**Background**

A coastal survey firm maps harbour approaches and cable routes from a small workboat. It needs a torpedo-shaped, self-propelled underwater vehicle that carries a side-scan sonar without a tow cable. Its crew services gear on deck with hand tools.

**Goals**

- Run 18 hours at 3 knots, down to 200 m.
- Carry a 20 kg side-scan sonar: two arrays of 560 × 70 × 40 mm looking out and down to each side, and a transceiver 150 mm across and 320 mm long.
- Float at least 30 N light, and surface unaided if computer or supply fails.
- Hold its antenna at least 250 mm above the hull's crown.
- Swap the energy store on deck without opening the main electronics. Two people lift no more than 50 kg.

**Constraints**

- The hull is 533 mm (21 in) across, to fit the boat's cradle. Clear of the chocks, fittings may stand 25 mm outside that diameter; lifting, light and antenna gear on the crown may stand higher. Nothing at the stern may leave the 533 mm circle, even when steering.
- Length up to 5.5 m, for a 20 ft container. Dry mass up to 400 kg.
- The firm's charging racks take battery packs with a body of 726 × 267 × 127 mm, plus handles and leads at the ends.
- It is hoisted full of water on two lines, at twice its flooded weight. The forward line may lean 45° aft, and a tag line may pull 2 kN sideways at the nose. One line aft must be able to hold it alone.
- Salt water; storage from −5 to 45 °C.
- Twelve vehicles a year. Build cost aim: €90,000 without sensors.
- The maker is a marine-equipment firm with general machining, fabrication, plastics and composites work, and outside suppliers for casting, moulding, printing, coatings and electronics.

## Design

**What the sea and the hoist ask**

1. **Energy.** At 3 knots (1.54 m/s) the 0.223 m² frontal area, with an assumed drag coefficient of 0.3, gives ½ × 1025 × 1.54² × 0.223 × 0.3 = 81 N, or 125 W. At 50% propeller efficiency the shaft needs about 250 W. Sensors take 74 W. I budget 390 W in all, so 18 hours ask for 7.0 kWh.

2. **Lifting.** The outline encloses 0.93 m³. Flooded and nearly neutral, the vehicle weighs 0.93 × 1025 × 9.81 = 9.4 kN. Doubled and shared on two lines, that is 13.4 kN at the aft eye and 5.4 kN at the nose. Hanging from the eye alone puts 8.8 kN along the hull.

**A wet hull with dry islands**

3. **Free-flooding, not a pressure hull.** A dry hull of this outline would need about 950 kg to submerge, against the 400 kg limit. So the skin is only a fairing, and whatever must stay dry has its own housing.

4. **Packs side by side.** Eight 3.7 V, 140 Ah blocks give 4.14 kWh in one rack-sized body, so I need two. End to end they would add 726 mm and make the vehicle 5.66 m long. Side by side it is 4.93 m. The blocks are potted and bear the sea's pressure; oil covers their terminals and the board in the end pocket, with a bellows.

5. **A 432 mm glass sphere for the computer.** At 20 bar its 14 mm wall sees 2 × 209 / (2 × 14) = 15 MPa. It displaces 43 kg of sea water and weighs 17 kg empty, so it also replaces about 30 L of foam.

**Steering inside the 533 mm circle**

6. **Swing the thruster; no fins.** A fin's force falls with the square of the speed, so fins do little when the vehicle runs slowly. A ducted propeller on a two-axis gimbal, ±15° each way, steers with its thrust. With both axes at their ends the duct reaches 249 mm from the hull's axis, inside 266.5.

7. **Propeller drive.** The 360 mm propeller needs about 8 N m at 300 rpm. A 1.25 N m frameless motor through a 10:1 planetary gearhead at 90% gives 11; the gearhead is rated at 14.7. The 81 N of thrust is small for the 6002 output bearing.

8. **Steering actuators.** A 0.24 N m gearmotor turns a 1.5 mm lead screw: 0.24 × 2π × 0.3 / 0.0015 = 300 N. On the worst lever, 47 mm, that is 14 N m; I count on 13, against an estimated need of 5, still to be tested. The screw locks itself, so there is no brake. Its ball bearing takes the thrust; its life is to be tested.

9. **Oil, not air, in the drives.** At 200 m the sea would push a 14 mm rod into a dry actuator with 308 N, all the thrust it has. A spring-loaded compensator keeps the oil 21 to 34 kPa above the sea instead. Its 71 cm² over 58 mm holds 0.41 L for motor, actuators and controller.

**Carrying the hoist through a plastic skin**

10. **Frame.** Four 20 × 40 mm 6061-T6 rails run through tail and mid-body, with 15 mm plate frames and 3 mm side webs for shear. I estimate 3.6 kN m of bending: 3.6 / (2 × 0.15) = 12 kN at a rail's M10 bolt. The leaning line adds about 4 kN. An A4-70 bolt yields at 58 × 450 = 26 kN.

11. **Lift eye.** A plain eye bolt is weak across its ring, just where the one-line hang pulls. I buy a stainless M24 swivel hoist ring of 2 t (19.6 kN) in any direction. It stands on a boss flush with the crown, in 49.5 mm of thread. The beam under it ties a frame to the first section joint.

12. **Nose bail.** This is 20 mm 316 rod in deep sockets, carried by two 20 mm truss webs. With the line at 45° I estimate 143 MPa in the rod, against 205 at yield; a proof load must confirm it.

13. **Sections.** V clamps with 15° flanks join the rings with two M8 screws each. Their lugs stand 20 mm outside the hull.

**Processes that suit twelve a year**

14. **Skin.** The cost aim rules out hand-laid composite shells. Half shells are thermoformed in 6 mm ASA; upper and lower halves share one form and differ only in their holes. ASA moves 66 × 10⁻⁶ per kelvin more than the frame: over 25 K, the screw farthest from its shell's anchor, 1.1 m along the skin, has to allow 1.8 mm. Each half is anchored at one station and floats 2 mm under shoulder screws elsewhere.

15. **Duct.** A moulding tool for ring, hub and vanes together doesn't pay at this volume. Ring and hub are turned ABS, the eight vanes are printed, and solvent cement joins them.

16. **Metal.** Flat parts are laser-cut and tapped; housings are turned or milled and hard anodised. The propeller is investment-cast A356, because its twisted blades would waste billet. Zinc anodes protect the aluminium.

17. **Bought.** Motor, gearhead, gearmotors, bearings, seals, sphere, cells, wet-mate connectors, hoist ring and all sensors; the aft line's 2 t chain is still to be added.

**Coming home without power**

18. A 9 kg steel weight hangs on a permanent magnet rated at 900 N. A pulse from reserve capacitors cancels it when the computer falls silent, and a spring kicks the weight off. That adds some 80 N to the 45 N of normal buoyancy. A depth switch blocks release in air, and a pin secures the weight on deck.

**Cables and hoses**

- Moulded cables run along the rails. Those for sonar, velocity log and drop weight part at two posts under the battery cover; the packs' leads unplug at the junction box in the tail.
- Thruster and actuator wires run in oil-filled tubes with slack for the gimbal.
- The power cores to packs, tail and shore socket are 6 mm² behind 25 A fuses; full thrust draws 22 A.

**Making**

- Cut a joining ring's joint face and V flank in one set-up.
- Drill shells in jigs. Put their screws in with nylon patches or zinc paste, because liquid thread-locker cracks ASA.
- Tighten clamp screws in turn to 7 N m.

**Assembly and service**

1. Build propeller drive, actuators and gimbal.
2. Build tail, band, mid-body and nose; fit housings and cables before the side webs.
3. Clamp the sections together and load the packs.
4. Fill with oil through the belly coupling before the shells close; bleed at the high points.
5. Close the shells, fit eye and drop weight, trim in a tank.
6. To swap packs: 12 cover screws, two straps, and four plugs that a hand reaches through the band. The foam lifts off with the cover.

**Check against the brief**

- 18 hours at 3 knots: 16 × 3.7 × 140 / 390 = 21.3 h calculated, which leaves 18% for drag, cold and ageing; drag is to be tested. Blocks of 118 Ah would give 6.99 kWh / 390 W = 17.9 h, with no reserve. Those of 140 Ah have the same size and weight, but they may cost more, and their pressure tolerance has to be tested.
- 200 m: to be tested. The foam is rated for just that depth, so its creep and water uptake have to be worked out, or a stronger grade chosen.
- 20 kg sonar: sizes met (arrays 560 × 70 × 40 mm, transceiver 150 × 320 mm); weight to be tested. The chosen set weighs 16.9 kg; 3.1 kg more could cost up to 30 N of buoyancy, about what the trim weights would give back, and needs fresh trimming in the tank.
- 30 N light: 45 N calculated at the surface, tank trim to confirm; not shown at depth, where 1% of shrinkage in some 150 L of foam takes 15 N. That has to be worked out before release.
- Unaided surfacing: to be tested.
- Antenna height: met, 303 mm against 250.
- Pack swap: met; the sphere stays closed. Rack fit: met, the body is 726 × 267 × 127 mm. Heaviest hand lift: met, about 42 kg a pack against 50.
- Hull 533 mm, fittings within 25 mm, stern inside the circle: met (lugs 20 mm out, duct within 249 of 266.5 mm), with the chocks clear of the three clamps.
- Length: met, 4.93 of 5.5 m. Dry mass: 350 kg estimated, to be weighed.
- Two-line hoist: eye at 68% of its rating, or 74% when the forward line leans 45° and the aft line has to balance its 5.4 kN along the hull; frame and bail to be proof-loaded, also for the 2 kN tag pull.
- One-line hang: eye at 48% of its rating at rest (9.4 of 19.6 kN), and at 96% if the load doubles. The supplier's certificate must confirm the rating in every direction. The line then rubs the mast head, where a rope could chafe through and drop the vehicle. So its lowest 1.5 m must be a 2 t steel chain, which isn't in the model yet; it reaches past the mast, whose far side is 0.94 m from the eye; in an emergency that may cost the antenna, and the firm has yet to say whether it may. Beam and frame need a proof load for this hang too.
- Salt water: to be tested. Storage temperature: the shells' 1.8 mm of movement leaves 0.2 mm of their 2 mm of float for drilling errors, which the jigs must be shown to hold; the rest is to be tested.
- Twelve a year: processes chosen for it.
- €90,000: not costed; parts and work are still to be priced. Formed shells, laser-cut plates and the bonded duct serve it.
- The tracking transponder sounds through the wet nose skin. That keeps the nose smooth and costs some range, still to be measured and put to the firm.

design.py (build123d, millimetres) builds the pieces and their assembly, and ends with product, the parts list, where each made piece names the folder of its shop programs. Its other words: bodies: what moves as one, the first standing still; joins: how the copies of a body hold; joints: a tree, each at 0 in the pose drawn; holds_by: the pair that keeps a setting, or hand, or load; loops: pins that close a linkage; couples: gears, screws, belts and cables; order: each copy with the way it comes from, and how far; show: about six seconds of the product at work; slack: loose by nature, but captive; yearly: how many are made in a year; spec: the ratings, loads, sizes and flows of such a product; drives: what moves each axis; tools: tool points with their payload; balances: it walks, flies, swims or balances; unit: two parts of one bought reducer or screw; harnesses: wires and cables with their ends, holds and runs, cut to length. Part 1 of 6:

FILE: design.py
"""Free-flooding 21-inch survey AUV, driven and steered by one gimballed, ducted thruster."""

import functools
import math

from build123d import *


# Stations (x) run forward from the gimbal's centre; y is to port and z is up, both from the hull's axis.
# A turned piece is listed as its half section: (x, r), (x, r, chamfer), or (ARC, x, r) for a point on an arc.
ARC = "arc"
FORE, AFT, PORT, STARBOARD, UP, DOWN = (1, 0, 0), (-1, 0, 0), (0, 1, 0), (0, -1, 0), (0, 0, 1), (0, 0, -1)
G_EIGHTH, G_QUARTER = 9.73, 13.16  # pipe threads, ISO 228
PITCH = {2.5: 0.45, 3: 0.5, 4: 0.7, 5: 0.8, 6: 1, 8: 1.25, 10: 1.5, 12: 1.5, 14: 1, 16: 2, 18: 1.5, 20: 1.5, 24: 1.5, G_EIGHTH: 0.907, G_QUARTER: 1.337}
EYE_THREAD, EYE_PITCH = 24, 3  # the lift eye's M24 is coarse
CLEARANCE = {2.5: 2.9, 3: 3.4, 4: 4.5, 5: 5.5, 6: 6.6, 8: 9, 10: 11, 20: 22}  # ISO 273, medium
O_GROOVE = {1.5: (2, 1.15), 2: (2.65, 1.55), 3: (4.15, 2.35)}  # cord: width and depth, ISO 3601-2


def groove(x, r, width, depth):
    """The four corners of a groove that starts at x in a face of radius r."""
    return [(x, r), (x, r - depth), (x + width, r - depth), (x + width, r)]


# ---- Skin
HULL_R = 266.5
WALL = 6
SEAM = 0.5  # half the gap between two shells
TAIL_END, TAIL_X, TAIL_ARC = 15, 870, 2500  # the tail's opening, where its taper starts, the taper's radius
NOSE_X, NOSE_LENGTH = 3927, 800  # the nose is half an ellipse
CAP_X = 4520
JOINTS = (1845, 2025, 3610)  # tail to band, band to mid-body, mid-body to nose
BAND_X, MID_X = (JOINTS[0] + JOINTS[1]) / 2, (JOINTS[1] + JOINTS[2]) / 2
SHELL_ANGLES = (-84, -28, 28, 84)  # screws of a half shell, from its crown
SCREW_SINK = 0.2
# ASA moves 66e-6 a kelvin more than the frame. Each half shell is anchored at one station, and floats under its other screws: 25 K either way takes 1.8 at most
FLOAT, FLOAT_SHOULDER, FLOAT_HEAD, FLOAT_RECESS = 2, (8, 4), (16, 2), 2.2
SHELL_END = 17.5  # from a joint
FITTING_ANGLE = 32  # main switch and shore socket in the band
MAST_X, STROBE_X, EYE_X = 630, 550, 1478
BAIL_X, BAIL_SPAN, BAIL_ROD, BAIL_TOP = 4592, 70, 20, 205
BAIL_BOTTOM, BAIL_SOCKET = 60, 20.5  # its plain legs stand in sockets, and screws pull them down
VENT_D, DRAIN_D = 9, 17
TAIL_VENTS, MID_VENTS, NOSE_VENTS = (780, 1400), (MID_X - 500, MID_X + 500), (3980, 4350)
FLANK_VENTS, FLANK_VENT_ANGLE = (2445, 2945, 3445), 67  # a row on each side of the battery cover, beside its foam
JOINT_VENT, TIP_HOLE_D = JOINTS[2] + 45, 22  # on the crown just ahead of the nose joint; the nose floods through its tip
TAIL_DRAINS, MID_DRAINS, NOSE_DRAINS = (780, 960, 1150, 1340, 1550, 1750), (2120, 2260, 2450, 2700, 2950, 3480), (3980, 4150)

# ---- Section joints
SEAT_R = HULL_R - WALL - 0.1  # rings and frames under the shells
RING_LENGTH, RING_BORE_R, RING_SCREW_X = 40, 246, 32
BAND_WALL, BAND_SEAT = 8, 25  # its ends are bored for the rings
LIP_R, LIP_WIDTH, NECK_R, NECK_END = 262, 6, 255.5, 16
LIP_FLANK = 15  # degrees; the clamp's V wedges two lips together
CLAMP_R, CLAMP_BORE_R, CLAMP_WIDTH, CLAMP_GAP, CLAMP_GROOVE_R = 268, 257, 30, 2.5, LIP_R + 1.5  # it can draw in 1.5, which takes up 0.8 on two lips
LUG_Y, LUG_TOP, LUG_SCREW_Y = 286, 22, 278  # the lugs stay apart; their screws are tightened in turn to 7 N m, not to an M8's usual torque
CLAMP_CHAMFER = 0.4  # round both faces, where hands and lines meet it
DOWEL_Y, DOWEL_Z = 238, 58
AXIS_Z = CLAMP_R


def lip_width(r):
    """Thickness of a ring's lip at a radius."""
    return LIP_WIDTH + (LIP_R - r) * math.tan(math.radians(LIP_FLANK))


# ---- Frame
RAIL_Y, RAIL_Z, RAIL_W, RAIL_H = 229, 75, 20, 40
RAIL_TOP = RAIL_Z + RAIL_H / 2
PLATE = 15
FRAMES = (1442.5, 2322.5, 2837.5)
END_FRAMES = (877.5, 3912.5)
WINDOW_R, WINDOW_Y, WINDOW_FLOOR, WINDOW_TOP = 230, 192, -185, 150
CABLE_WAY_Y = 224
PORT_TIES, STARBOARD_TIES, TIE_HEIGHT = (1000, 1160, 1320, 1785, 2450, 2710), (1600, 1785, 2450, 2710, 3000, 3225, 3450), 6  # under the upper rails
POST_X, POST, POST_SOCKETS = 2150, (12, 30, 2 * RAIL_Z - RAIL_H), (34, 0, -34)  # the cables to the mid-body part here
POST_INSET = (POST[1] - RAIL_W) / 2  # flush with the rails' outer faces
POST_SCREW_SINK = 6.5  # the heads lie under the foam
TAIL_RAIL = (END_FRAMES[0] + PLATE / 2, JOINTS[0] - RING_LENGTH)
MID_RAIL = (JOINTS[1] + RING_LENGTH, JOINTS[2] - RING_LENGTH)
NOSE_RAIL = (JOINTS[2] + RING_LENGTH, END_FRAMES[1] - PLATE / 2)
# A web on each side ties the upper rail to the lower, so that the rails' end bolts are only pulled and not pried
SIDE_WEB_T, SIDE_WEB_HALF, SIDE_WEB_END, SIDE_WEB_SCREW_Z, HAND_HOLE = 3, 80, 2, 65, 80
MID_WEB, TAIL_WEB = MID_RAIL, (FRAMES[0] + PLATE / 2, TAIL_RAIL[1])
MID_WEB_STATIONS, TAIL_WEB_STATIONS = range(2105, 3540, 95), range(1470, 1780, 75)
MID_HAND_HOLES, TAIL_HAND_HOLES = (2200, *STARBOARD_TIES[2:]), STARBOARD_TIES[:1]
STRUT = 20
STRUTS = ((135, 15), (-135, 15), (60, -125), (-60, -125))
YOKE_X = 330  # aft face of the tail frame's V-shaped front plate
BULKHEAD = (4495, 4545)
BULKHEAD_WEB, BULKHEAD_FLOOD_ANGLES = 15, (-30, 30, 180)
TAIL_STRUT = (YOKE_X + PLATE, END_FRAMES[0] - PLATE / 2)
NOSE_STRUT = (END_FRAMES[1] + PLATE / 2, BULKHEAD[0])
WEB_Y, WEB_T, WEB_HALF, WEB_BOLT_Z, WEB_CHORD, WEB_BRACE, WEB_BAYS = 130, 20, (90, 60), (RAIL_Z, 45), 22, 16, 4  # two trusses carry the bail's pull; pairs are aft and fore
HOOP, HOOP_BORE_R, HOOP_SCREW_Y = (60, 85), 109, 118
DECK, DECK_HALF = 6, 239
JUNCTION_DECK, PAYLOAD_DECK, LOG_DECK = (1500, 1800), (2900, 3470), (3660, 3894)
TAIL_DECK, TAIL_DECK_HALF = (350, 690), 145
TAIL_DECK_TOP = STRUTS[0][1] + STRUT / 2 + DECK
DECK_MARGIN = 20  # from a deck's end to its screws
LIFT_BEAM, LIFT_SECTION, LIFT_TOP, LIFT_BOLT_Y, LIFT_BOLT_Z = (FRAMES[0] + PLATE / 2, TAIL_RAIL[1]), (70, 40), 257, 24, 235
BAIL_BAR, BAIL_BAR_T, BAIL_BAR_Z, BAIL_BAR_ROWS = (BULKHEAD[0] + BULKHEAD_WEB, 4645), 40, (45, 145), (57, 95, 133)
EYE_LOAD, BAIL_LOAD = 13400, 5400  # N upward, hoisted on two lines at twice its flooded weight of 9400
SLING_ANGLE, TAG_LOAD = 45, 2000  # degrees that the bail's line may lean along the hull; N sideways from a tag line
HANG_LOAD = 8800  # N along the hull, when it hangs flooded from the eye alone

# ---- Lift eye: a swivel hoist ring, whose bail turns and folds into line with the pull
HOIST_SHANK, HOIST_FOOT, HOIST_BUSH_D, HOIST_HEAD = 48, (53, 3), 30, (36, 14)  # two diameters of thread, for aluminium; pairs are across and high
HOIST_COLLAR, HOIST_LUG, HOIST_PLAY = 30, (56, 32), 0.15
HOIST_BAR, HOIST_SPAN, HOIST_HEIGHT, HOIST_PIN, HOIST_FOLD = 20, 77, 128, (12, 21), 90
HOIST_PIN_Z = HOIST_FOOT[1] + HOIST_COLLAR / 2
EYE_BOSS_D, EYE_BOSS_HEIGHT, EYE_BOSS_CHAMFER = 54, HULL_R - LIFT_TOP, 0.5  # its seat is flush with the crown, so that the bail folds clear of the shell

# ---- Buoyancy and trim: level and about 45 N light in sea water, with the centre of buoyancy 60 over that of gravity
FOAM_LENGTH, FOAM_HALF = 239, 236
FOAM_X = (*[MID_X + 250 * (k - 2.5) for k in range(6)], 3777)
TAIL_FOAM_LENGTH, TAIL_FOAM_X = 168, (1542, 1713)  # on both sides of the lift beam
SIDE_FOAM, SIDE_FOAM_X = (430, 80, 170), (2550, 3200)
LINER, LINER_BORE_R, LINER_EDGE, LINER_LAND = (90, 310), (114, 177), 13, 40
TRIM_FOAM, NOSE_FOAM = (160, 2 * WEB_Y - WEB_T, 120), (4185, 0, 10)  # one block under the junction deck, one between the nose webs
BELLY_FOAM, BELLY_FOAM_HALF, BELLY_FOAM_DEPTH = (1455, 1590), 200, 124  # under the junction deck; water passes below it to the drains
TRIM_WEIGHT, TAIL_TRIM, NOSE_TRIM = (50, 150, 20), (730, 800), (4275,)

# ---- Gimbal
STEER = 15  # degrees each way, in pitch and in yaw
GIMBAL_R, GIMBAL_BORE_R, GIMBAL_FLAT, GIMBAL = 97, 86, 95, (-22, 34)
BALL_R, BALL_FLAT, BALL_FRONT = 84, 82, 10  # the coupling body's spherical front
SEAT_X, SEAT_HALF, SEAT = 11, 14, (20, 37, 4.5)  # flat seats in the ring's bore
NOTCH_X, NOTCH_Y, NOTCH = -16, -90, (40, 40, 7)  # in the coupling body; the support arm's root swings in here
ARM_Y, ARM_HEIGHT = (96, 108), 25  # the tail frame's arms at the pivot
# The pivot pins seat on a narrow shoulder, and are tightened to 5 N m
PIVOT_SHOULDER, PIVOT_HEAD_R, PIVOT_HEXAGON = 14.1, 9, 4  # the ring's wall allows 6.5 of M8, which bears three times what the pin's neck does
PIVOT_PIN = [(-8.5, 0), (-8.5, 4, 0.8), (-2, 4), (-2, 3.1), (0, 3.1), (0, 4.98, 0.3), (PIVOT_SHOULDER, 4.98), (PIVOT_SHOULDER, PIVOT_HEAD_R),
             (PIVOT_SHOULDER + 1.5 + PIVOT_HEXAGON, PIVOT_HEAD_R), (PIVOT_SHOULDER + 1.5 + PIVOT_HEXAGON, 0)]
SUPPORT_T, YAW_BRACKET_T = 10, 10
ANCHOR_HEIGHT, ANCHOR_SEAT = 20, 10  # half of the pin's shoulder stands in the block
ACTUATOR_LENGTH, STROKE, LEAD = 270, (-15.5, 20), 1.5  # pin to pin with the tail centred; from there to the inner and the outer stop; lead screw 8 x 1.5
PITCH_PIN, YAW_PIN = Vector(28, 0, -68), Vector(26, -60, 28)
KEY_NOTCH = 11  # in the ring's fore edge; the yaw rod end's screw and its key go through
HORN, ANCHOR_SPACER = (16, 36), (20, 25, 20)
ANCHOR_BASE, ANCHOR_DROP = 16, 5.6  # from an anchor pin to its block's base, and from the actuator's axis to its top
PITCH_REACH = YOKE_X - ANCHOR_SPACER[0] - ANCHOR_BASE - PITCH_PIN.X
PITCH_ANCHOR = PITCH_PIN + (PITCH_REACH, 0, -math.sqrt(ACTUATOR_LENGTH**2 - PITCH_REACH**2))
YAW_ANCHOR = YAW_PIN + (ACTUATOR_LENGTH, 0, 0)
EYE_WIDTH, TONGUE_END = 9, 13  # ball of the rod end, ISO 12240-4 M6, and the actuator's tongue


def on_ball(radius, x):
    return x, math.sqrt(radius**2 - x**2)


GIMBAL_RING = [(GIMBAL[0], GIMBAL_BORE_R, 0.5), on_ball(GIMBAL_R, GIMBAL[0]), (ARC, *on_ball(GIMBAL_R, -10)), (0, GIMBAL_R), (ARC, *on_ball(GIMBAL_R, 20)), on_ball(GIMBAL_R, GIMBAL[1]), (GIMBAL[1], GIMBAL_BORE_R, 0.5)]

# ---- Duct and propeller
HUB, HUB_R, HUB_WALL, HUB_ANGLE, HUB_SCREW_X = (-110, -36), 76, 7.5, 23, -82
VANES, VANE_SCREW_X, VANE_PEG = 8, -110, (-66, 3)  # each vane has a peg in the hub and a screw through the ring's crest
VANE_SCREW_D, VANE_SCREW_LENGTH, VANE_SCREW_HEAD, VANE_SCREW_PITCH, VANE_PILOT = 3, 20, 5.5, 1.34, 2.5  # it forms its own thread
DUCT_R = 205
VANE_SECTIONS = ((40, -35, 63, 9, -10), (110, -65, 52, 8, -4), (200, -105, 35, 6.5, 0))  # radius, leading edge, chord, thickness, and the skew that swirls the inflow against the propeller
BLADES, BLADE_X, BLADE_PITCH, BLADE_R = 3, -160, 400, 180
BLADE_SECTIONS = ((12, 32, 11), (50, 44, 9.5), (90, 52, 7.5), (130, 47, 5.5), (160, 36, 4), (BLADE_R, 22, 3))  # radius, chord, thickness
SPINNER, SLEEVE, SLEEVE_HEX, SLEEVE_COLLAR, SET_SCREW_X, TAIL_SCREW_X = (-196, -112), (-160, -124), 22, 6, -135, -184
SPOT_FACE_D, SPOT_FACE_R = 8, 32  # on the spinner's cone, where the set screws' holes start


def cone_r(x, inset=0):
    """Radius of the cone that runs from the coupling body over the duct's hub to the spinner."""
    return HUB_R - inset - (HUB[1] - x) * math.tan(math.radians(HUB_ANGLE))


DUCT_INSIDE = [(-88, 202), (ARC, -88.4, 200.8), (-89.44, 200.08), (ARC, -125, 188.1), (-167, 183), (ARC, -185, 183.9), (-203, 186.6)]
DUCT_RING = [(-203, 188.2), (ARC, -160, 200.2), (VANE_SCREW_X, DUCT_R), (ARC, -100, 204.7), (-90, 204), (ARC, -88.4, 203.2), *DUCT_INSIDE]
DUCT_HUB = [(HUB[0] + 2, cone_r(HUB[0] + 2, HUB_WALL)), (HUB[0], cone_r(HUB[0] + 2, HUB_WALL)), (HUB[0], cone_r(HUB[0])), (HUB[1] - 2, cone_r(HUB[1] - 2)), (HUB[1] - 0.3, cone_r(HUB[1] - 2)), (HUB[1] - 0.3, cone_r(HUB[1] - 0.3, HUB_WALL))]
COUPLING_BODY = [(-108, 29), (-108, cone_r(-108, HUB_WALL)), (HUB[1], HUB_R - HUB_WALL), on_ball(BALL_R, HUB[1]), (ARC, *on_ball(BALL_R, -18)), (0, BALL_R), (ARC, *on_ball(BALL_R, 5)), on_ball(BALL_R, BALL_FRONT),
                 (BALL_FRONT, 51, 1), (-16, 51), (-16, 42), (-27, 42), (-27, 34), (-84, 34), (-84, 29)]

# ---- Propeller drive
MOTOR_R, MOTOR_FRONT, HOUSING_BOLT_R, GEARHEAD_BOLT_R, RETAINER_BOLT_R, DRIVE_BOLT_R = 41, 66, 38, 21, 21.5, 46
HATCH, HATCH_HALF, HATCH_TOP, HATCH_COVER = (14, 66), 26, 56, 6
WIRING_POCKET, WIRING_DEPTH = (36, 36, 8), 17
MOTOR_PORT = (17, 17)
GASKET, GASKET_FITTED = 1.5, 1.2
STACK, GEARHEAD = (8, 26), (-68, -23)
MOTOR_BEARINGS, OUTPUT_BEARING, SHAFT_END = (-9, 52), -102, -159
# Only the motor bearings' inner rings are pressed (k5). The outer rings slide (G6), also in cold water, and a wave washer behind the front one preloads both
MOTOR_JOURNAL_R, MOTOR_SEAT_R = 6.003, 14.01
WAVE_SEAT, WAVE_D, WAVE_T, WAVE_SQUEEZE = (60, 61.2), (22, 27.5), 0.3, 0.4
MOTOR_HOUSING = [(-8, 35.025, 0.8), (-8, MOTOR_R), (HATCH[0], MOTOR_R), (HATCH[0], 63), (MOTOR_FRONT, 63), (MOTOR_FRONT, 0), (62, 0), (62, 11), (WAVE_SEAT[1], 11),
                 (WAVE_SEAT[1], MOTOR_SEAT_R), (52, MOTOR_SEAT_R, 0.5), (52, 33.5), (STACK[1], 33.5), (STACK[1], 35.025)]
MOTOR_SHAFT = [(-38, 0), (-38, 3.99, 0.5), (-25, 3.99), (-25, 5.5, 0.3), (-9, 5.5), (-9, MOTOR_JOURNAL_R, 0.3), (-1, MOTOR_JOURNAL_R), (-1, 8), (6, 8), (6, 19.985, 0.5), (28, 19.985), (28, 22), (31, 22), (31, 8), (52, 8), (52, MOTOR_JOURNAL_R), (60, MOTOR_JOURNAL_R, 0.5), (60, 0)]
INTERFACE_PLATE = [(-23, 16.025, 0.3), (-23, 27.975, 0.6), *groove(-21, 27.975, *O_GROOVE[2]), (-16, 27.975), (-16, 50.95, 0.5), (-8, 50.95, 0.5), (-8, 35), *groove(-5.65, 35, *O_GROOVE[2]), (-1, 35, 0.6),
                   (-1, MOTOR_SEAT_R, 0.5), (-9, MOTOR_SEAT_R), (-9, 11.5), (-20.5, 11.5), (-20.5, 16.025)]
GEAR_HOUSING = [(-108, 16, 0.8), (-108, 28, 0.5), (-80, 28), (-80, 33, 1), (-22, 33), (-22, MOTOR_R), (-16, MOTOR_R), (-16, 28, 0.8), (-72, 28), (-72, 14), (-93, 14), (-93, 16)]
BEARING_RETAINER = [(-116, 13, 0.6), (-116, 27, 0.5), (-108, 27), (-108, 15.975), *groove(-106, 15.975, *O_GROOVE[1.5]), (-102, 15.975, 0.5), (-102, 13), (-106, 13), (-106, 11), (-109, 11), (-109, 13)]
KEY, KEY_SIDE, KEY_SEAT, KEYWAY_R = (-86, -72), 4, 3.5, 7.8  # DIN 6885 on the gearhead's 12 mm shaft; the seat's floor and the keyway's roof are from the axis
SEAL_TRACK, SEAL_TRACK_R = (-122, -107), 7  # ground; the output bearing passes over it with 0.5 all round
PROPELLER_SHAFT = [(SHAFT_END, 0), (SHAFT_END, 5.985, 0.5), (SLEEVE[1], 5.985), (SLEEVE[1], 6.4), (SEAL_TRACK[0], SEAL_TRACK_R), (SEAL_TRACK[1], SEAL_TRACK_R), (-106, 7.504),
                   *groove(-103.1, 7.504, 1.1, 0.354), (-93, 7.504), (-93, 9.5), (-92, 9.5), (-92, 11), (-71, 11, 0.5), (-71, 6.01, 0.5),
                   *groove(KEY[0], 6.01, -2, -2.24), (-88.5, 6.01), (-88.5, 0)]
PROPELLER_SLEEVE = [(SLEEVE[0], 6, 0.3), (SLEEVE[0], 13), (SLEEVE[1], 13, 0.5), (SLEEVE[1], 6, 0.3)]
SHAFT_FLAT, FLAT_WIDTH = 5, 12  # from the axis, and along it
COUPLING_SCREW_X = -79  # a set screw takes up the keyed joint's play
OIL_GROOVE = (10, 6, 1)  # under the gearhead's flange: oil enters the gear housing by the lower one, and air leaves by the upper

# ---- Steering actuator, from its anchor pin
CAN_R, BARREL_R, CAP_BOLT_R, CARTRIDGE_BOLT_R, GLAND_BOLT_R, GEARMOTOR_BOLT_R = 32, 22, 28.5, 21, 19.5, 8.5
GUIDE_Y, PROBE_Y, OIL_WAY_R, ACTUATOR_PORT_X, ACTUATOR_ANODE_X, PORT_FACE = 13.5, -14, 14, (44, 70), 100, 31
GUIDE_SEAT = 13  # the rod gland keeps the guide pin from leaving it
BARREL_BLEED_X = 167
GEARMOTOR_X, GEARMOTOR_R, NUT_X, NUT_FLANGE = 86, 12, 129, 8
INNER_STOP = NUT_X + STROKE[0]  # the nut meets the bearing block before the gimbal or the yaw actuator meets anything
THRUST_BEARING, LOCKNUT, LOCKNUT_FLATS, SPINDLE_SCREW_X = (96, 102), (104, 108.5), 13, 93  # the inner ring is clamped between the screw's hub and a locknut
SCREW_THREAD, ROD_THREAD, RELIEF = (LOCKNUT[0], 162), (NUT_X + 12, NUT_X + 22), 2
ACTUATOR_CAP = [(-9, 0), (-9, 6), (-3, 11), (14, 11), (14, CAN_R, 0.5), (20, CAN_R), (20, 24.975), *groove(23, 24.975, *O_GROOVE[2]), (28, 24.975, 0.6), (28, 0)]
ACTUATOR_BODY = [(20, 25, 0.8), (20, CAN_R), (108, CAN_R, 1), (108, BARREL_R), (202, BARREL_R), (202, 17, 0.6), (96, 17, 0.5), (96, 25)]
MOTOR_PLATE = [(GEARMOTOR_X, 6.05, 0.3), (GEARMOTOR_X, 24.95, 0.3), (90, 24.95, 0.3), (90, 6.05)]
BEARING_BLOCK = [(90, 11.2), (90, 24.95, 0.3), (96, 24.95, 0.5), (96, 16.975), (INNER_STOP, 16.975, 0.5), (INNER_STOP, 9.5, 0.3), *groove(THRUST_BEARING[1] + 1.1, 9.5, -1.1, -0.5),
                 (THRUST_BEARING[0], 9.5), (THRUST_BEARING[0], 8), (93, 8), (93, 11.2)]
LEAD_SCREW = [(89, 2), (89, 5.5, 0.3), (THRUST_BEARING[0], 5.5), (THRUST_BEARING[0], 4.003), (LOCKNUT[0] - 2.65, 4.003), (LOCKNUT[0] - 2.65, 3), (SCREW_THREAD[0], 3), (SCREW_THREAD[0], 4),
              (SCREW_THREAD[1], 4, 1), (SCREW_THREAD[1], 0), (99.5, 0), (99.5, 1.9), (98.5, 1.9), (98.5, 2)]
SCREW_LOCKNUT = [(LOCKNUT[0], 4), (LOCKNUT[0], 8), (LOCKNUT[1], 8), (LOCKNUT[1], 4)]
DRIVE_NUT = [(NUT_X, 4), (NUT_X, 16.9, 0.5), (NUT_X + NUT_FLANGE, 16.9, 0.5), (NUT_X + NUT_FLANGE, 10), (NUT_X + 22, 10, 0.5), (NUT_X + 22, 7), (NUT_X + 14, 7), (NUT_X + 14, 6.5), (NUT_X + 12, 6.5), (NUT_X + 12, 4)]
PUSH_ROD = [(NUT_X + 12, 4.5), (NUT_X + 12, 6.3, 0.5), (NUT_X + 14, 6.3), (NUT_X + 14.7, 7), (NUT_X + 22, 7), (NUT_X + 22, 6.3), (NUT_X + 24, 6.3), (NUT_X + 24, 6.985), (245, 6.985), (248, 6), (248, 0), (185, 0), (185, 4.5)]
ROD_GLAND = [(NUT_X + 22 + STROKE[1], 7.1, 0.5), (NUT_X + 22 + STROKE[1], 16.97, 0.6), *groove(197, 16.97, *O_GROOVE[1.5]), (202, 16.97), (202, BARREL_R + 1), (214, BARREL_R + 1, 0.5), (214, 11, 0.5), (208.5, 11), (208.5, 7.1)]
WIPER_CAP = [(214, 7.2), (214, BARREL_R + 1, 0.5), (218, BARREL_R + 1, 0.5), (218, 7.2)]

# ---- Tail controller, from its aft face; the board hangs in the can's upper half
CONTROLLER = (320, 40, 115)
BOTTLE_R, BOTTLE_BORE_R, CAN_TUBE = 75, 69, (3, 173)
SADDLE_HEIGHT, SADDLE_HALF, SADDLE_T, SADDLE_FOOT_Y, STRAP_T, STRAP_SCREW_Y = CONTROLLER[2] - TAIL_DECK_TOP, 100, 20, 55, 1.5, 90
CONTROLLER_SADDLES, STRAP_BEND = (395, 465), 2
TUBE_PORTS = {"thruster": (-46, 22), "yaw": (-4, 12), "pitch": (38, 30), "oil": (-8, 50)}
POWER_PORT, SIGNAL_PORT, SENSOR_PORT = (-26, 22), (26, 22), (46, 0)
CARD_TRAY_Z, CARD_TRAY_T, CARD_TRAY_HALF, STANDOFF, BOARD_T = -30, 3, 49, 8, 1.6
TAIL_BOARD, TAIL_BOARD_X, PHASE_HEADER = (130, 100), 92, (-9, -39)
CAN_MOUTH_R = 70  # the O-rings pass the screw holes without touching them
CAN_SCREW_ANGLES, CAN_BLEED_X = (-108, -36, 36, 108), 110  # from the crown, where a driver reaches
AFT_CAP = [(0, 0), (0, BOTTLE_R, 0.5), (3, BOTTLE_R), (3, CAN_MOUTH_R - 0.05), (12.5, CAN_MOUTH_R - 0.05), (15, 68.95), *groove(16, 68.95, *O_GROOVE[3]), (23, 68.95, 1), (23, 60), (12, 60), (12, 0)]
FORE_CAP = [(153, 60), (153, 68.95, 1), *groove(155.85, 68.95, *O_GROOVE[3]), (161, 68.95), (163.5, CAN_MOUTH_R - 0.05), (173, CAN_MOUTH_R - 0.05), (173, 80, 1), (187, 80, 1), (187, 68, 1), (183, 68), (183, 0), (171, 0), (171, 60)]
CONTROLLER_CAN = [(CAN_TUBE[0], CAN_MOUTH_R, 0.5), (CAN_TUBE[0], BOTTLE_R), (CAN_TUBE[1], BOTTLE_R), (CAN_TUBE[1], CAN_MOUTH_R, 0.5), (163, CAN_MOUTH_R), (160.5, BOTTLE_BORE_R), (15.5, BOTTLE_BORE_R), (13, CAN_MOUTH_R)]

# ---- Oil compensator, upward from its base: 71 cm2 over 58 mm gives 0.41 L, and the spring 21 to 34 kPa
COMPENSATOR_X, COMPENSATOR_BOLT_R, OIL_PORT_HEIGHT = 600, 60.5, 22
# With the shells on, a dipstick between strobe and mast reaches the piston, and the coupling is reached through the belly; a sensor reports the reserve during a dive
BONNET_TOP, DIPSTICK_R, DIPSTICK_D, LEVEL_SENSOR, LEVEL_LEAD_Z = 133, 16.5, 6.5, (16, 75), 42
BASE_PORT_R, FILL_EXTENSION, FILL_HOLE_D = 25, 100, 40
COMPENSATOR_BODY = [(0, 0), (0, 68, 1), (39, 68), (39, 50, 1), (10, 50), (10, 0)]
COMPENSATOR_BONNET = [(39.8, 50, 1), (39.8, 68), (48, 68, 0.5), (48, 55), (112, 55), (BONNET_TOP, 38), (BONNET_TOP, 0), (125, 0), (125, 34), (110, 50)]
SPRING_WIRE, SPRING_D, SPRING_COILS, SPRING_FREE, SPRING_SEAT, SPRING_FITTED = 4, 64, 6.5, 200, 46, 79
SPRING_POCKET_R = SPRING_D / 2 + 2  # in the piston; the coil grows as it is pressed, and must run free
PISTON_TOP = 86  # when full, its skirt stops on the bonnet's cone, within the strokes of sensor and diaphragm
COMPENSATOR_PISTON = [(40, 0), (40, 45, 2), (PISTON_TOP, 45, 0.5), (PISTON_TOP, SPRING_POCKET_R, 1), (46, SPRING_POCKET_R), (46, 0)]
DIAPHRAGM = [(39, 0), (39, 46), (57, 46), (ARC, 58.5, 47.5), (57, 49), (39, 49), (39, 56), (40, 56), (40, 50), (57, 50), (ARC, 59.5, 47.5), (57, 45), (40, 45), (40, 0)]

# ---- Main electronics sphere
SPHERE_X, SPHERE_R, SPHERE_BORE_R = 1150, 216, 202  # 17 inch glass housing
CRADLE, CRADLE_WAIST, CRADLE_HALF, CRADLE_T, CRADLE_BORE_R = (920, 1380), (1020, 1280), 236.5, 6, 204
PAD, PAD_NOSE, PAD_SQUEEZE, PAD_ANGLES = (21, 60, 14), 9, 1.8, (55, 125, 235, 305)  # eight rubber pads clamp the glass with some 240 N each; 0.5 on its radius leaves them pressing
PAD_SEAT = round(on_ball(SPHERE_R + PAD[2] / 2 - PAD_SQUEEZE, RAIL_TOP + CRADLE_T / 2)[1] + PAD_NOSE - PAD[2] / 2, 1)
# Three keys on the glass lie in slots of the lower cradle. They are bonded in one jig with the chassis plate, and so hold the attitude unit true to the rails
SPHERE_KEY = [(0, 0), (0, 13), (3, 13, 0.5), (3, 5), (22, 5, 1), (22, 0)]
SPHERE_KEY_ANGLES, SPHERE_KEY_DIP, SPHERE_KEY_SLOT, SPHERE_KEY_REACH = (30, 150, 270), 25, 10.3, 219
SPHERE_DIP = 12  # of the connectors, under the equator
SPHERE_PORTS = {"power": 14, "log": -14, "sonar": -28, "drop": -42, "tail": 165, "mast": 180, "ctd": 195}
DEPTH_SWITCH_ANGLE, GLASS_SEAT, GLASS_WASHER = 210, 13, (13, 24, 2.5)  # the glass is ground flat on both sides of each hole, and a nylon washer lies under each nut
CHASSIS, CHASSIS_RIM, CHASSIS_BED, CHASSIS_HOLE_Y = (-110, -100), 6, 3, -135  # a bed of silicone takes up what the plate grows more than the glass
LEAK_PROBE_D, LEAK_PROBE_T = 16, 4
MAIN_BOARD, MAIN_BOARD_Y = (170, 130), -35
ATTITUDE_UNIT, ATTITUDE_Y = (76, 64, 36), 95
BEACON_BATTERY, BEACON_BATTERY_X, BEACON_BATTERY_EAR = (38, 72, 20), -120, 12

# ---- Battery pack, 726 x 267 x 127, from its lid
PACK, PACK_X, PACK_CORNER, CASE_WALL = (726, 127, 267), 2150, 8, 4
LID_T, HEAD_END, HEAD_SPIGOT, POCKET, POCKET_FLOOR, END_PLATE_T = 8, 80, 8, (99, 239), 74, 6
CELLS, CELL, CELL_PITCH, FIRST_CELL_X, CELL_TOP, TAB_Y, TAB_T = 8, (74, 110, 232), 78, 133, 106.5, 30, 2
# The blocks stand in a carrier: a divider behind each, tenoned into a floor stringer and two side stringers, on which the stack slides into the case
CARRIER_T, CARRIER_PLAY, STRINGER, STRINGER_W, STRINGER_Z, TENON, DIVIDER_TOP = CELL_PITCH - CELL[0], 0.2, (HEAD_END + HEAD_SPIGOT, 694), 80, 20, 40, 86
POUR, POUR_W, POUR_LEDGE, POUR_COVER_T = (100, 684), 40, 6, 2  # the resin is poured through a slot in the case's roof, over every gap and with its level in view
CELL_FUSE_BODY, CELL_FUSE_TAB, TAP_FUSE_BODY, TAP_FUSE_TAB = (16, 12, 8), (12, 12, 0.8), (7, 3, 3), (4, 2, 0.3)
THERMISTOR, THERMISTOR_X, THERMISTOR_Y = (10, 5, 3), 112, -12
PACK_BOARD, PACK_BOARD_Z, PACK_GLAND_Z, PACK_FUSE, PACK_LEAD_HOLE = (170, 84), -22, (20, -64), (29, -7), 4.4
PACK_PORT_Y, PACK_PORT_Z, BLADDER_Z = 30, 103, 62
BLADDER, BLADDER_STEM, BLADDER_FOLD, BLADDER_FOLDS = (100, 60), 8, 8, 5  # at half stroke; it takes 0.27 L, where 30 K and 1% of the cells' swell ask 0.23
END_RIM, END_RECESS_TOP = 16, 110  # the end plate is hollowed for the last cell block, and solid behind the handle
END_SPIGOT, END_SPIGOT_WALL, GLUE_GAP = 14, 2.5, 0.15
HANDLE, HANDLE_CENTRES, HANDLE_Z, HANDLE_FOOT = (20, 125, 45), 112, 123, 15
TRAY_T, TRAY_SIDE, TRAY_END, TRAY_BEND = 5, (60, 360), (38, 234), 8  # walls: height and width
TRAY_HALF = (PACK[0] / 2 + TRAY_BEND, PACK[1] + TRAY_BEND)  # to the inside of the walls
TRAY_FLOOR = WINDOW_FLOOR + TRAY_T
PACK_STRAPS = (2270, 2790)

# ---- Junction box, from the middle of its underside
JUNCTION_X, JUNCTION, JUNCTION_WALL, JUNCTION_FLOOR, JUNCTION_PORT_Z, JUNCTION_LID = 1690, (200, 200, 80), 14, 14, 58, 6
MEMBRANE_D = 120  # the gasket spans the box, and bulges in this opening of the lid as the oil swells or shrinks
POWER_BOARD = (140, 150)
FUSE_HOLDERS = {"PACK_1": (12, 32), "PACK_2": (12, -32), "TAIL": (-42, 14), "SONAR": (-13, 22), "COMPUTER": (-24, -10), "SHORE": (-24, -56)}
FUSE_PEG = 2.4
JUNCTION_POWER = {"plus 1": (FORE, 63), "return 1": (FORE, 21), "return 2": (FORE, -21), "plus 2": (FORE, -63), "tail": (PORT, -52), "shore": (STARBOARD, -30)}
JUNCTION_SIGNAL = {"sonar": (PORT, -10), "switch": (PORT, 28), "computer": (AFT, -30)}

# ---- Sensors and drop weight
SONAR, SONAR_SADDLES = (3080, 3400), (3130, 3350)
SONAR_WINDOW, SONAR_WINDOW_Y = (568, 60, 8), 201
ARRAY_X, ARRAY, ARRAY_DIP, ARRAY_FACE_R, ARRAY_BRACKETS = 3200, (560, 70, 40), 40, 264, (2990, 3410)
LOG_X, LOG_BOLT_R, LOG_SOCKET = sum(LOG_DECK) / 2, 102, 205
DROP_X, DROP_POST_LENGTH, MAGNET_D, MAGNET_LENGTH = 3200, 52, 80, 38
DROP_POST = [(0, 4.5), (0, 24, 0.5), (DROP_POST_LENGTH, 24, 0.5), (DROP_POST_LENGTH, 4.5)]
KICK_WIRE, KICK_D, KICK_COILS, KICK_FREE, KICK_FITTED = 1.6, 14, 6, 32, 20  # 60 N beside the weight's 80 in water, against 45 of remanence
DROP_HEIGHT, JACK_R, JACK_THREAD = 60, 30, 16
# On deck and on the hoist a safety pin, screwed in by hand, hangs the weight on the payload deck; the crew takes it out at launch
SAFETY_Y, SAFETY_D, SAFETY_GRIP = 60, 12, DROP_POST_LENGTH + MAGNET_LENGTH + DROP_HEIGHT + 1
SAFETY_PIN = [(-9, 0), (-9, 4, 0.8), (-2, 4), (-2, 3.1), (0, 3.1), (0, SAFETY_D / 2, 0.5), (SAFETY_GRIP, SAFETY_D / 2), (SAFETY_GRIP, 12), (SAFETY_GRIP + 12, 12, 1), (SAFETY_GRIP + 12, 0)]
DROP_WEIGHT = [(-4, 41, 1), (-4, 78, 1), (DROP_HEIGHT, 78, 4), (DROP_HEIGHT, 0), (KICK_FITTED, 0), (KICK_FITTED, KICK_D / 2 + 0.5), (0, KICK_D / 2 + 0.5), (0, 41)]
CTD_X, CTD_Y, CTD_BODY, CTD_LENGTH, CTD_CELL = 450, -100, 200, 265, 254  # it hangs under the tail deck, with its cell in the flow outside the skin
# The transponder stands upright under the forward vent. Its head lies above the nose's foam and bulkhead, and sounds through the wet plastic skin
TRANSPONDER_X, TRANSPONDER_BOLT_Y, STAND, STAND_T = NOSE_VENTS[1], 22, (80, 150, 60), 4

# ---- Mast and strobe, upward from their bridge
BRIDGE, BRIDGE_TUBE, BRIDGE_T, BRIDGE_SCREW_X, BRIDGE_SCREW_Y = (528, 680), (80, 200), 4, (537, 671), 29
BRIDGE_TOP = TAIL_DECK_TOP + BRIDGE_TUBE[1]
MAST_BOLT_R, MAST_TUBE, MAST_D, MAST_WALL = 31, (13, 323), 48, 4
MAST_FOOT = [(0, 6), (0, 38, 0.5), (29, 38, 2), (29, 24.05, 0.5), (MAST_TUBE[0], 24.05), (MAST_TUBE[0], 6)]
ANTENNA_X = 339
MAST_HEAD = [(307, 24.05, 0.5), (307, 27), (323, 36), (333, 36), (333, 31.95), (ANTENNA_X, 31.95, 0.5), (ANTENNA_X, 8), (MAST_TUBE[1], 8), (MAST_TUBE[1], 24.05)]
RADOME = [(333, 32, 0.5), (333, 36), (357, 36), (ARC, 364.07, 33.07), (367, 26), (367, 0), (358, 0), (358, 28), (354, 32)]  # dry inside; bears 20 bar
STROBE_D, STROBE_HEIGHT = 50, 33
MAST_LEAD_D, PACK_LEAD_D = 5, 7


# ======================================================================================================
# Places. A screw's place is the middle of the face under its head, with z pointing out of the hole.


def at(point, way=UP, across=None):
    return Location(Plane(origin=point, z_dir=way, x_dir=across))


def pointing(point, way, up=None):
    """Lays a piece that is drawn along x so that it points the given way."""
    return Location(Plane(origin=point, x_dir=way, z_dir=up or Plane(origin=point, z_dir=way).x_dir))


def circle_of(x, radius, count, start, way):
    return [Rot(start + 360 * k / count, 0, 0) * at((x, radius, 0), way) for k in range(count)]


def sunk(places, depth):
    return [place * Pos(0, 0, -depth) for place in places]


def within(frames, places):
    return [frame * place for frame in frames for place in places]


def tail_r(x, inset=0):
    return HULL_R - TAIL_ARC + math.sqrt((TAIL_ARC - inset) ** 2 - (TAIL_X - x) ** 2)


def skin(x):
    """Radius of the hull at a station, and the angle by which its normal leans forward."""
    if x < TAIL_X:
        return tail_r(x), -math.degrees(math.asin((TAIL_X - x) / TAIL_ARC))
    t = max(x - NOSE_X, 0) / NOSE_LENGTH
    r = HULL_R * math.sqrt(1 - t * t)
    return r, math.degrees(math.atan2(t / NOSE_LENGTH, r / HULL_R**2))


def under_skin(x, inset):
    r, lean = skin(x)
    return x - inset * math.sin(math.radians(lean)), r - inset * math.cos(math.radians(lean))


def nose_r(x, inset):
    station = x
    for _ in range(8):
        station += x - under_skin(station, inset)[0]
    return under_skin(station, inset)[1]


def on_skin(x, angle=0, sink=0):
    r, lean = skin(x)
    return Rot(angle, 0, 0) * Pos(x, 0, r) * Rot(0, lean, 0) * Pos(0, 0, -sink)


def shell_screws(*stations):
    return [on_skin(x, angle, SCREW_SINK) for x in stations for angle in SHELL_ANGLES]


def floating_screws(stations, but=None, angles=SHELL_ANGLES):
    """Where the shoulder screws of a half shell seat on the frame. but: station and angle of its anchor."""
    return [on_skin(x, angle, HULL_R - SEAT_R) for x in stations for angle in angles if (x, angle) != but]


def shell_threads(origin, *stations):
    """Where the screws of both half shells enter the ring or frame under them."""
    return within([Pos(-origin, 0, 0) * half for half in HALVES], sunk(shell_screws(*stations), HULL_R - SEAT_R - SCREW_SINK))


def middle(span):
    return (span[0] + span[1]) / 2


def length(span):
    return span[1] - span[0]


def deck_stations(span):
    return span[0] + DECK_MARGIN, span[1] - DECK_MARGIN


def deck_screws(span, z, way, y=RAIL_Y):
    return [at((x, side * y, z), way) for x in deck_stations(span) for side in (1, -1)]


def side_web_screws(stations):
    return [at((x, RAIL_Y + RAIL_W / 2 + SIDE_WEB_T, side * SIDE_WEB_SCREW_Z), PORT) for x in stations for side in (1, -1)]


def corners(size, margin=5):
    return [(sx * (size[0] / 2 - margin), sy * (size[1] / 2 - margin)) for sx in (-1, 1) for sy in (-1, 1)]


def board_posts(place, size):
    return [place * Pos(x, y, -STANDOFF) for x, y in corners(size)]


def sphere_port(angle, dip=SPHERE_DIP):
    return Rot(0, 0, angle) * Rot(0, 90 + dip, 0) * Pos(0, 0, SPHERE_R - 0.5)


def junction_port(name):
    way, offset = {**JUNCTION_POWER, **JUNCTION_SIGNAL}[name]
    return at((way[0] * JUNCTION[0] / 2 or offset, way[1] * JUNCTION[1] / 2 or offset, JUNCTION_PORT_Z), way)


HERE, OVER, ABOUT = Location(), Rot(180, 0, 0), Rot(0, 0, 180)
HALVES = (HERE, OVER)
RAILS = [(y, z) for z in (RAIL_Z, -RAIL_Z) for y in (RAIL_Y, -RAIL_Y)]

TAIL_ANCHOR, MID_ANCHOR = (END_FRAMES[0], SHELL_ANGLES[2]), (FRAMES[2], SHELL_ANGLES[3])
TAIL_SHELL_SCREWS, MID_SHELL_SCREWS = [on_skin(*TAIL_ANCHOR, SCREW_SINK)], [on_skin(*MID_ANCHOR, SCREW_SINK)]
BULKHEAD_SCREW_X = (CAP_X - 11, CAP_X + 18)
NOSE_SHELL_SCREWS = shell_screws(BULKHEAD_SCREW_X[0])
MID_RING_X = (JOINTS[1] + RING_SCREW_X, JOINTS[2] - RING_SCREW_X)
TAIL_FLOATS = floating_screws((middle(HOOP) - 3, END_FRAMES[0], FRAMES[0], JOINTS[0] - RING_SCREW_X), TAIL_ANCHOR)
MID_FLOATS = floating_screws(MID_RING_X + FRAMES[1:], MID_ANCHOR)
COVER_FLOATS = floating_screws(MID_RING_X) + floating_screws(FRAMES[1:], MID_ANCHOR, SHELL_ANGLES[::3])
NOSE_FLOATS = floating_screws((JOINTS[2] + RING_SCREW_X, END_FRAMES[1]))
CAP_SCREWS = within(HALVES, shell_screws(BULKHEAD_SCREW_X[1]))
BAND_SCREWS = within(HALVES, shell_screws(JOINTS[0] + RING_SCREW_X, JOINTS[1] - RING_SCREW_X))
SWITCH_PLACE, SHORE_PLACE = on_skin(BAND_X, -FITTING_ANGLE), on_skin(BAND_X, FITTING_ANGLE)
SWITCH_NUT, SHORE_NUT = [place * Pos(0, 0, on_ball(HULL_R - BAND_WALL, flats / 2)[1] - HULL_R) * OVER for place, flats in ((SWITCH_PLACE, 30), (SHORE_PLACE, 36))]
NOSE_BULKHEAD = [(0, 0), (0, nose_r(BULKHEAD[0], WALL + 0.1)), (ARC, length(BULKHEAD) / 2, nose_r(middle(BULKHEAD), WALL + 0.1)), (length(BULKHEAD), nose_r(BULKHEAD[1], WALL + 0.1)),
                 (length(BULKHEAD), 148, 1), (BULKHEAD_WEB, 148), (BULKHEAD_WEB, 0)]

RINGS = [Pos(x, 0, 0) * turn for x in JOINTS for turn in (ABOUT, HERE)]
RING_BOLTS = [at((RING_LENGTH - PLATE, y, z), AFT) for y, z in RAILS]
CLAMPS = [Pos(x, 0, 0) * half for x in JOINTS for half in HALVES]
CLAMP_BOLT = at((0, LUG_SCREW_Y, LUG_TOP))
FRAME_SCREWS = [at((0, math.copysign(RAIL_Y + RAIL_W / 2, y), z), (0, y, 0)) for y, z in RAILS]
END_FRAME_PLACES = [Pos(END_FRAMES[0], 0, 0), Pos(END_FRAMES[1], 0, 0) * ABOUT]
END_RAIL_BOLTS = [at((-PLATE / 2, y, z), AFT) for y, z in RAILS]
END_STRUT_BOLTS = [at((PLATE / 2, y, z), FORE) for y, z in STRUTS]
WEB_BOLTS = [[at((x, y, side * z), way) for y in (WEB_Y, -WEB_Y) for side in (1, -1)] for x, z, way in zip((NOSE_STRUT[0] - PLATE, NOSE_STRUT[1] + BULKHEAD_WEB), WEB_BOLT_Z, (AFT, FORE))]
POSTS = within(HALVES, [Pos(POST_X, RAIL_Y, 0)])

POST_SCREWS = within(HALVES, [Pos(0, 0, RAIL_TOP - POST_SCREW_SINK)])
POST_PORTS = [at((-POST[0] / 2, -POST_INSET, z), AFT, PORT) for z in POST_SOCKETS]
COUPLERS = {"sonar power": POSTS[0] * POST_PORTS[0], **dict(zip(("log", "sonar", "drop"), within(POSTS[1:], POST_PORTS[::-1])))}
TIE_MOUNTS = {(x, side): at((x, side * RAIL_Y, RAIL_Z - RAIL_H / 2), DOWN, FORE) for side, ties in ((1, PORT_TIES), (-1, STARBOARD_TIES)) for x in ties}
ANODE_PLACE, MID_ANODE_PLACE = at((-PLATE / 2, 0, -190), AFT), at((-PLATE / 2, 0, -222), AFT)
LIFT_BOLTS = [at((-PLATE / 2, side * LIFT_BOLT_Y, LIFT_BOLT_Z), AFT) for side in (1, -1)]
CROWN_BOLTS = [at((RING_LENGTH - PLATE, side * LIFT_BOLT_Y, LIFT_BOLT_Z), AFT) for side in (1, -1)]
EYE_PLACE = Pos(EYE_X, 0, LIFT_TOP + EYE_BOSS_HEIGHT)
TRAY_SCREWS = [at((0, y, TRAY_FLOOR - 0.1)) for y in (80, -80)]
BULKHEAD_STRUT_BOLTS = [at((BULKHEAD_WEB, y, z), FORE) for y, z in STRUTS[2:]]
BAIL_BAR_BOLTS = [at((0, side * BAIL_BAR_T / 4, z), AFT) for z in BAIL_BAR_ROWS for side in (1, -1)]
STAND_PLACE = Pos(TRANSPONDER_X, 0, STRUTS[2][1] + STRUT / 2)
STAND_SCREWS = [at((0, y, STAND_T)) for y, _ in STRUTS[2:]]
TRANSPONDER_SCREWS = [at((0, side * TRANSPONDER_BOLT_Y, STAND[2] - STAND_T), DOWN) for side in (1, -1)]
TRANSPONDER_THREADS = sunk(TRANSPONDER_SCREWS, STAND_T - STAND[2])
BAIL_LEGS = (BAIL_X - BAIL_SPAN / 2, BAIL_X + BAIL_SPAN / 2)
BAIL_SCREWS = [at((x, 0, BAIL_BAR_Z[0]), DOWN) for x in BAIL_LEGS]

YOKE_STRUT_BOLTS = [at((YOKE_X, y, z), AFT) for y, z in STRUTS]
ARM_SCREWS = [at((YOKE_X + PLATE, y, 0), FORE) for y in (154, 170)]
HOOP_SCREW = at((HOOP[0], HOOP_SCREW_Y, 0), AFT)
PITCH_PIVOTS = [at((0, side * GIMBAL_FLAT, 0), (0, side, 0)) for side in (1, -1)]
YAW_PIVOTS = [at((0, 0, side * BALL_FLAT), (0, 0, side)) for side in (1, -1)]
SUPPORT_SCREWS = [at((23, -89, z), STARBOARD) for z in (8, -8)]
HORN_SCREWS = [at((25, y, -90), DOWN) for y in (9, -9)]
YAW_BRACKET_SCREWS = [at((BALL_FRONT + YAW_BRACKET_T, YAW_PIN.Y, z), FORE) for z in (3, -15)]
ARM_ANODE, BODY_ANODE = at((150, SUPPORT_T - GIMBAL_BORE_R, -18), PORT), at((BALL_FRONT, 64, 0), FORE)
ACTUATORS = [pointing(PITCH_ANCHOR, PITCH_PIN - PITCH_ANCHOR, STARBOARD), pointing(YAW_ANCHOR, AFT, UP)]
ANCHORS = [at(PITCH_ANCHOR + (0, ANCHOR_DROP, 0), STARBOARD, FORE), at(YAW_ANCHOR - (0, 0, ANCHOR_DROP), UP, STARBOARD)]
ANCHOR_THREADS = [at((ANCHOR_BASE, y, -10), FORE) for y in (6, -6)]

HUB_SCREWS = [Rot(360 * k / VANES, 0, 0) * Pos(HUB_SCREW_X, 0, cone_r(HUB_SCREW_X)) * Rot(0, -HUB_ANGLE, 0) * Pos(0, 0, -0.4) for k in range(VANES)]
VANE_PLACES = [Rot(360 * (k + 0.5) / VANES, 0, 0) for k in range(VANES)]
VANE_SCREW = Pos(VANE_SCREW_X, 0, DUCT_R - SCREW_SINK)
SET_SCREWS = [Rot(60 + 360 * k / BLADES, 0, 0) * Pos(SET_SCREW_X, 0, SLEEVE_HEX / 2) for k in range(BLADES)]
DRIVE_SCREWS = circle_of(-8, DRIVE_BOLT_R, 4, 45, FORE)
HOUSING_SCREWS = circle_of(-22, HOUSING_BOLT_R, 6, 0, AFT)
GEARHEAD_SCREWS = circle_of(-5.5, GEARHEAD_BOLT_R, 4, 45, FORE)
RETAINER_SCREWS = circle_of(-118, RETAINER_BOLT_R, 4, 45, AFT)
COLLET_SCREW = at((-31, 2.5, 7), PORT)
HATCH_PLACE = Pos(middle(HATCH), 0, HATCH_TOP)
HATCH_SIZE = (length(HATCH), 2 * HATCH_HALF)
HATCH_HOLES = corners(HATCH_SIZE)

END_CAP_SCREWS = circle_of(14, CAP_BOLT_R, 4, 0, AFT)
CARTRIDGE_SCREWS = circle_of(GEARMOTOR_X, CARTRIDGE_BOLT_R, 2, 90, AFT)
GEARMOTOR_SCREWS = circle_of(90, GEARMOTOR_BOLT_R, 4, 45, FORE)
OIL_WAYS = circle_of(GEARMOTOR_X, OIL_WAY_R, 2, 90, AFT)
GLAND_SCREWS = circle_of(218, GLAND_BOLT_R, 4, 45, FORE)
ACTUATOR_PORTS = [at((x, -PORT_FACE, 0), STARBOARD) for x in ACTUATOR_PORT_X]  # each actuator has its tube in one and a plug in the other
ACTUATOR_CROWN = at((ACTUATOR_PORT_X[1], 0, PORT_FACE))  # the highest point of the yaw actuator
BARREL_BLEED = at((BARREL_BLEED_X, 1 - BARREL_R, 0), STARBOARD)  # the highest point of the pitch actuator, which lies on its side with its rod end up
ACTUATOR_ANODE = at((ACTUATOR_ANODE_X, -PORT_FACE, 0), STARBOARD)

CONTROLLER_PLACE = Pos(*CONTROLLER) * OVER
CAN_SCREWS = [[OVER * Rot(angle, 0, 0) * Pos(x, 0, BOTTLE_R - 0.3) for angle in CAN_SCREW_ANGLES] for x in (10, 166)]
CAN_BLEED, CAN_ANODE = OVER * Pos(CAN_BLEED_X, 0, BOTTLE_R - 0.6), at((183, 0, -35), FORE)
CAN_PORTS = {name: at((0, y, z), AFT) for name, (y, z) in TUBE_PORTS.items()}
CAN_POWER, CAN_SIGNAL, CAN_SENSOR = [at((183, *port), FORE) for port in (POWER_PORT, SIGNAL_PORT, SENSOR_PORT)]
CARD_TRAY_SCREWS = [at((12 + CARD_TRAY_T, y, -16), FORE) for y in (25, -25)]
TAIL_BOARD_PLACE = Pos(TAIL_BOARD_X, 0, CARD_TRAY_Z + STANDOFF)
SONAR_Z = SADDLE_HEIGHT - RAIL_TOP
SADDLES = [Pos(x, *CONTROLLER[1:]) for x in CONTROLLER_SADDLES] + [Pos(x, 0, SONAR_Z) for x in SONAR_SADDLES]
SADDLE_SCREWS = [at((0, side * SADDLE_FOOT_Y, -SADDLE_HEIGHT - DECK), DOWN) for side in (1, -1)]
STRAP_FOOT_Z, STRAP_GAP = -16, 1.5  # the screws draw the strap down across the gap
STRAP_SCREWS = [at((0, side * STRAP_SCREW_Y, STRAP_FOOT_Z + STRAP_T)) for side in (1, -1)]

COMPENSATOR_PLACE = pointing((COMPENSATOR_X, 0, STRUTS[2][1] + STRUT / 2), UP, AFT)
BONNET_SCREWS = circle_of(48, COMPENSATOR_BOLT_R, 6, 0, FORE)
COMPENSATOR_BOLTS = circle_of(-STRUT, STRUTS[2][0], 2, 0, AFT)
OIL_PORT, FILL_PORT, RELIEF_PORT = at((OIL_PORT_HEIGHT, 0, 67)), at((0, 0, -BASE_PORT_R), AFT), at((0, 0, BASE_PORT_R), AFT)
LEVEL_PORT, DIPSTICK_X = at((BONNET_TOP, 0, 0), FORE, DOWN), COMPENSATOR_X - DIPSTICK_R

SPHERE_PLACE = Pos(SPHERE_X, 0, 0)
MAIN_BOARD_PLACE = Pos(0, MAIN_BOARD_Y, CHASSIS[1] + STANDOFF)
ATTITUDE_PLACE = Pos(0, ATTITUDE_Y, CHASSIS[1])
ATTITUDE_SCREWS = [Pos(x, y, 4) for x, y in corners(ATTITUDE_UNIT)]
BEACON_BATTERY_PLACE = Pos(BEACON_BATTERY_X, MAIN_BOARD_Y, CHASSIS[1])
BEACON_BATTERY_SCREWS = [Pos(0, side * (BEACON_BATTERY[1] + BEACON_BATTERY_EAR) / 2, 4) for side in (1, -1)]
CRADLES = [SPHERE_PLACE * half * Pos(0, 0, RAIL_TOP) for half in HALVES]
CRADLE_SCREWS = [place for span in (CRADLE, CRADLE_WAIST) for place in deck_screws(span, RAIL_TOP + CRADLE_T, UP)]
PADS = [Rot(0, 0, angle) * Pos(PAD_SEAT, 0, 0) for angle in PAD_ANGLES]
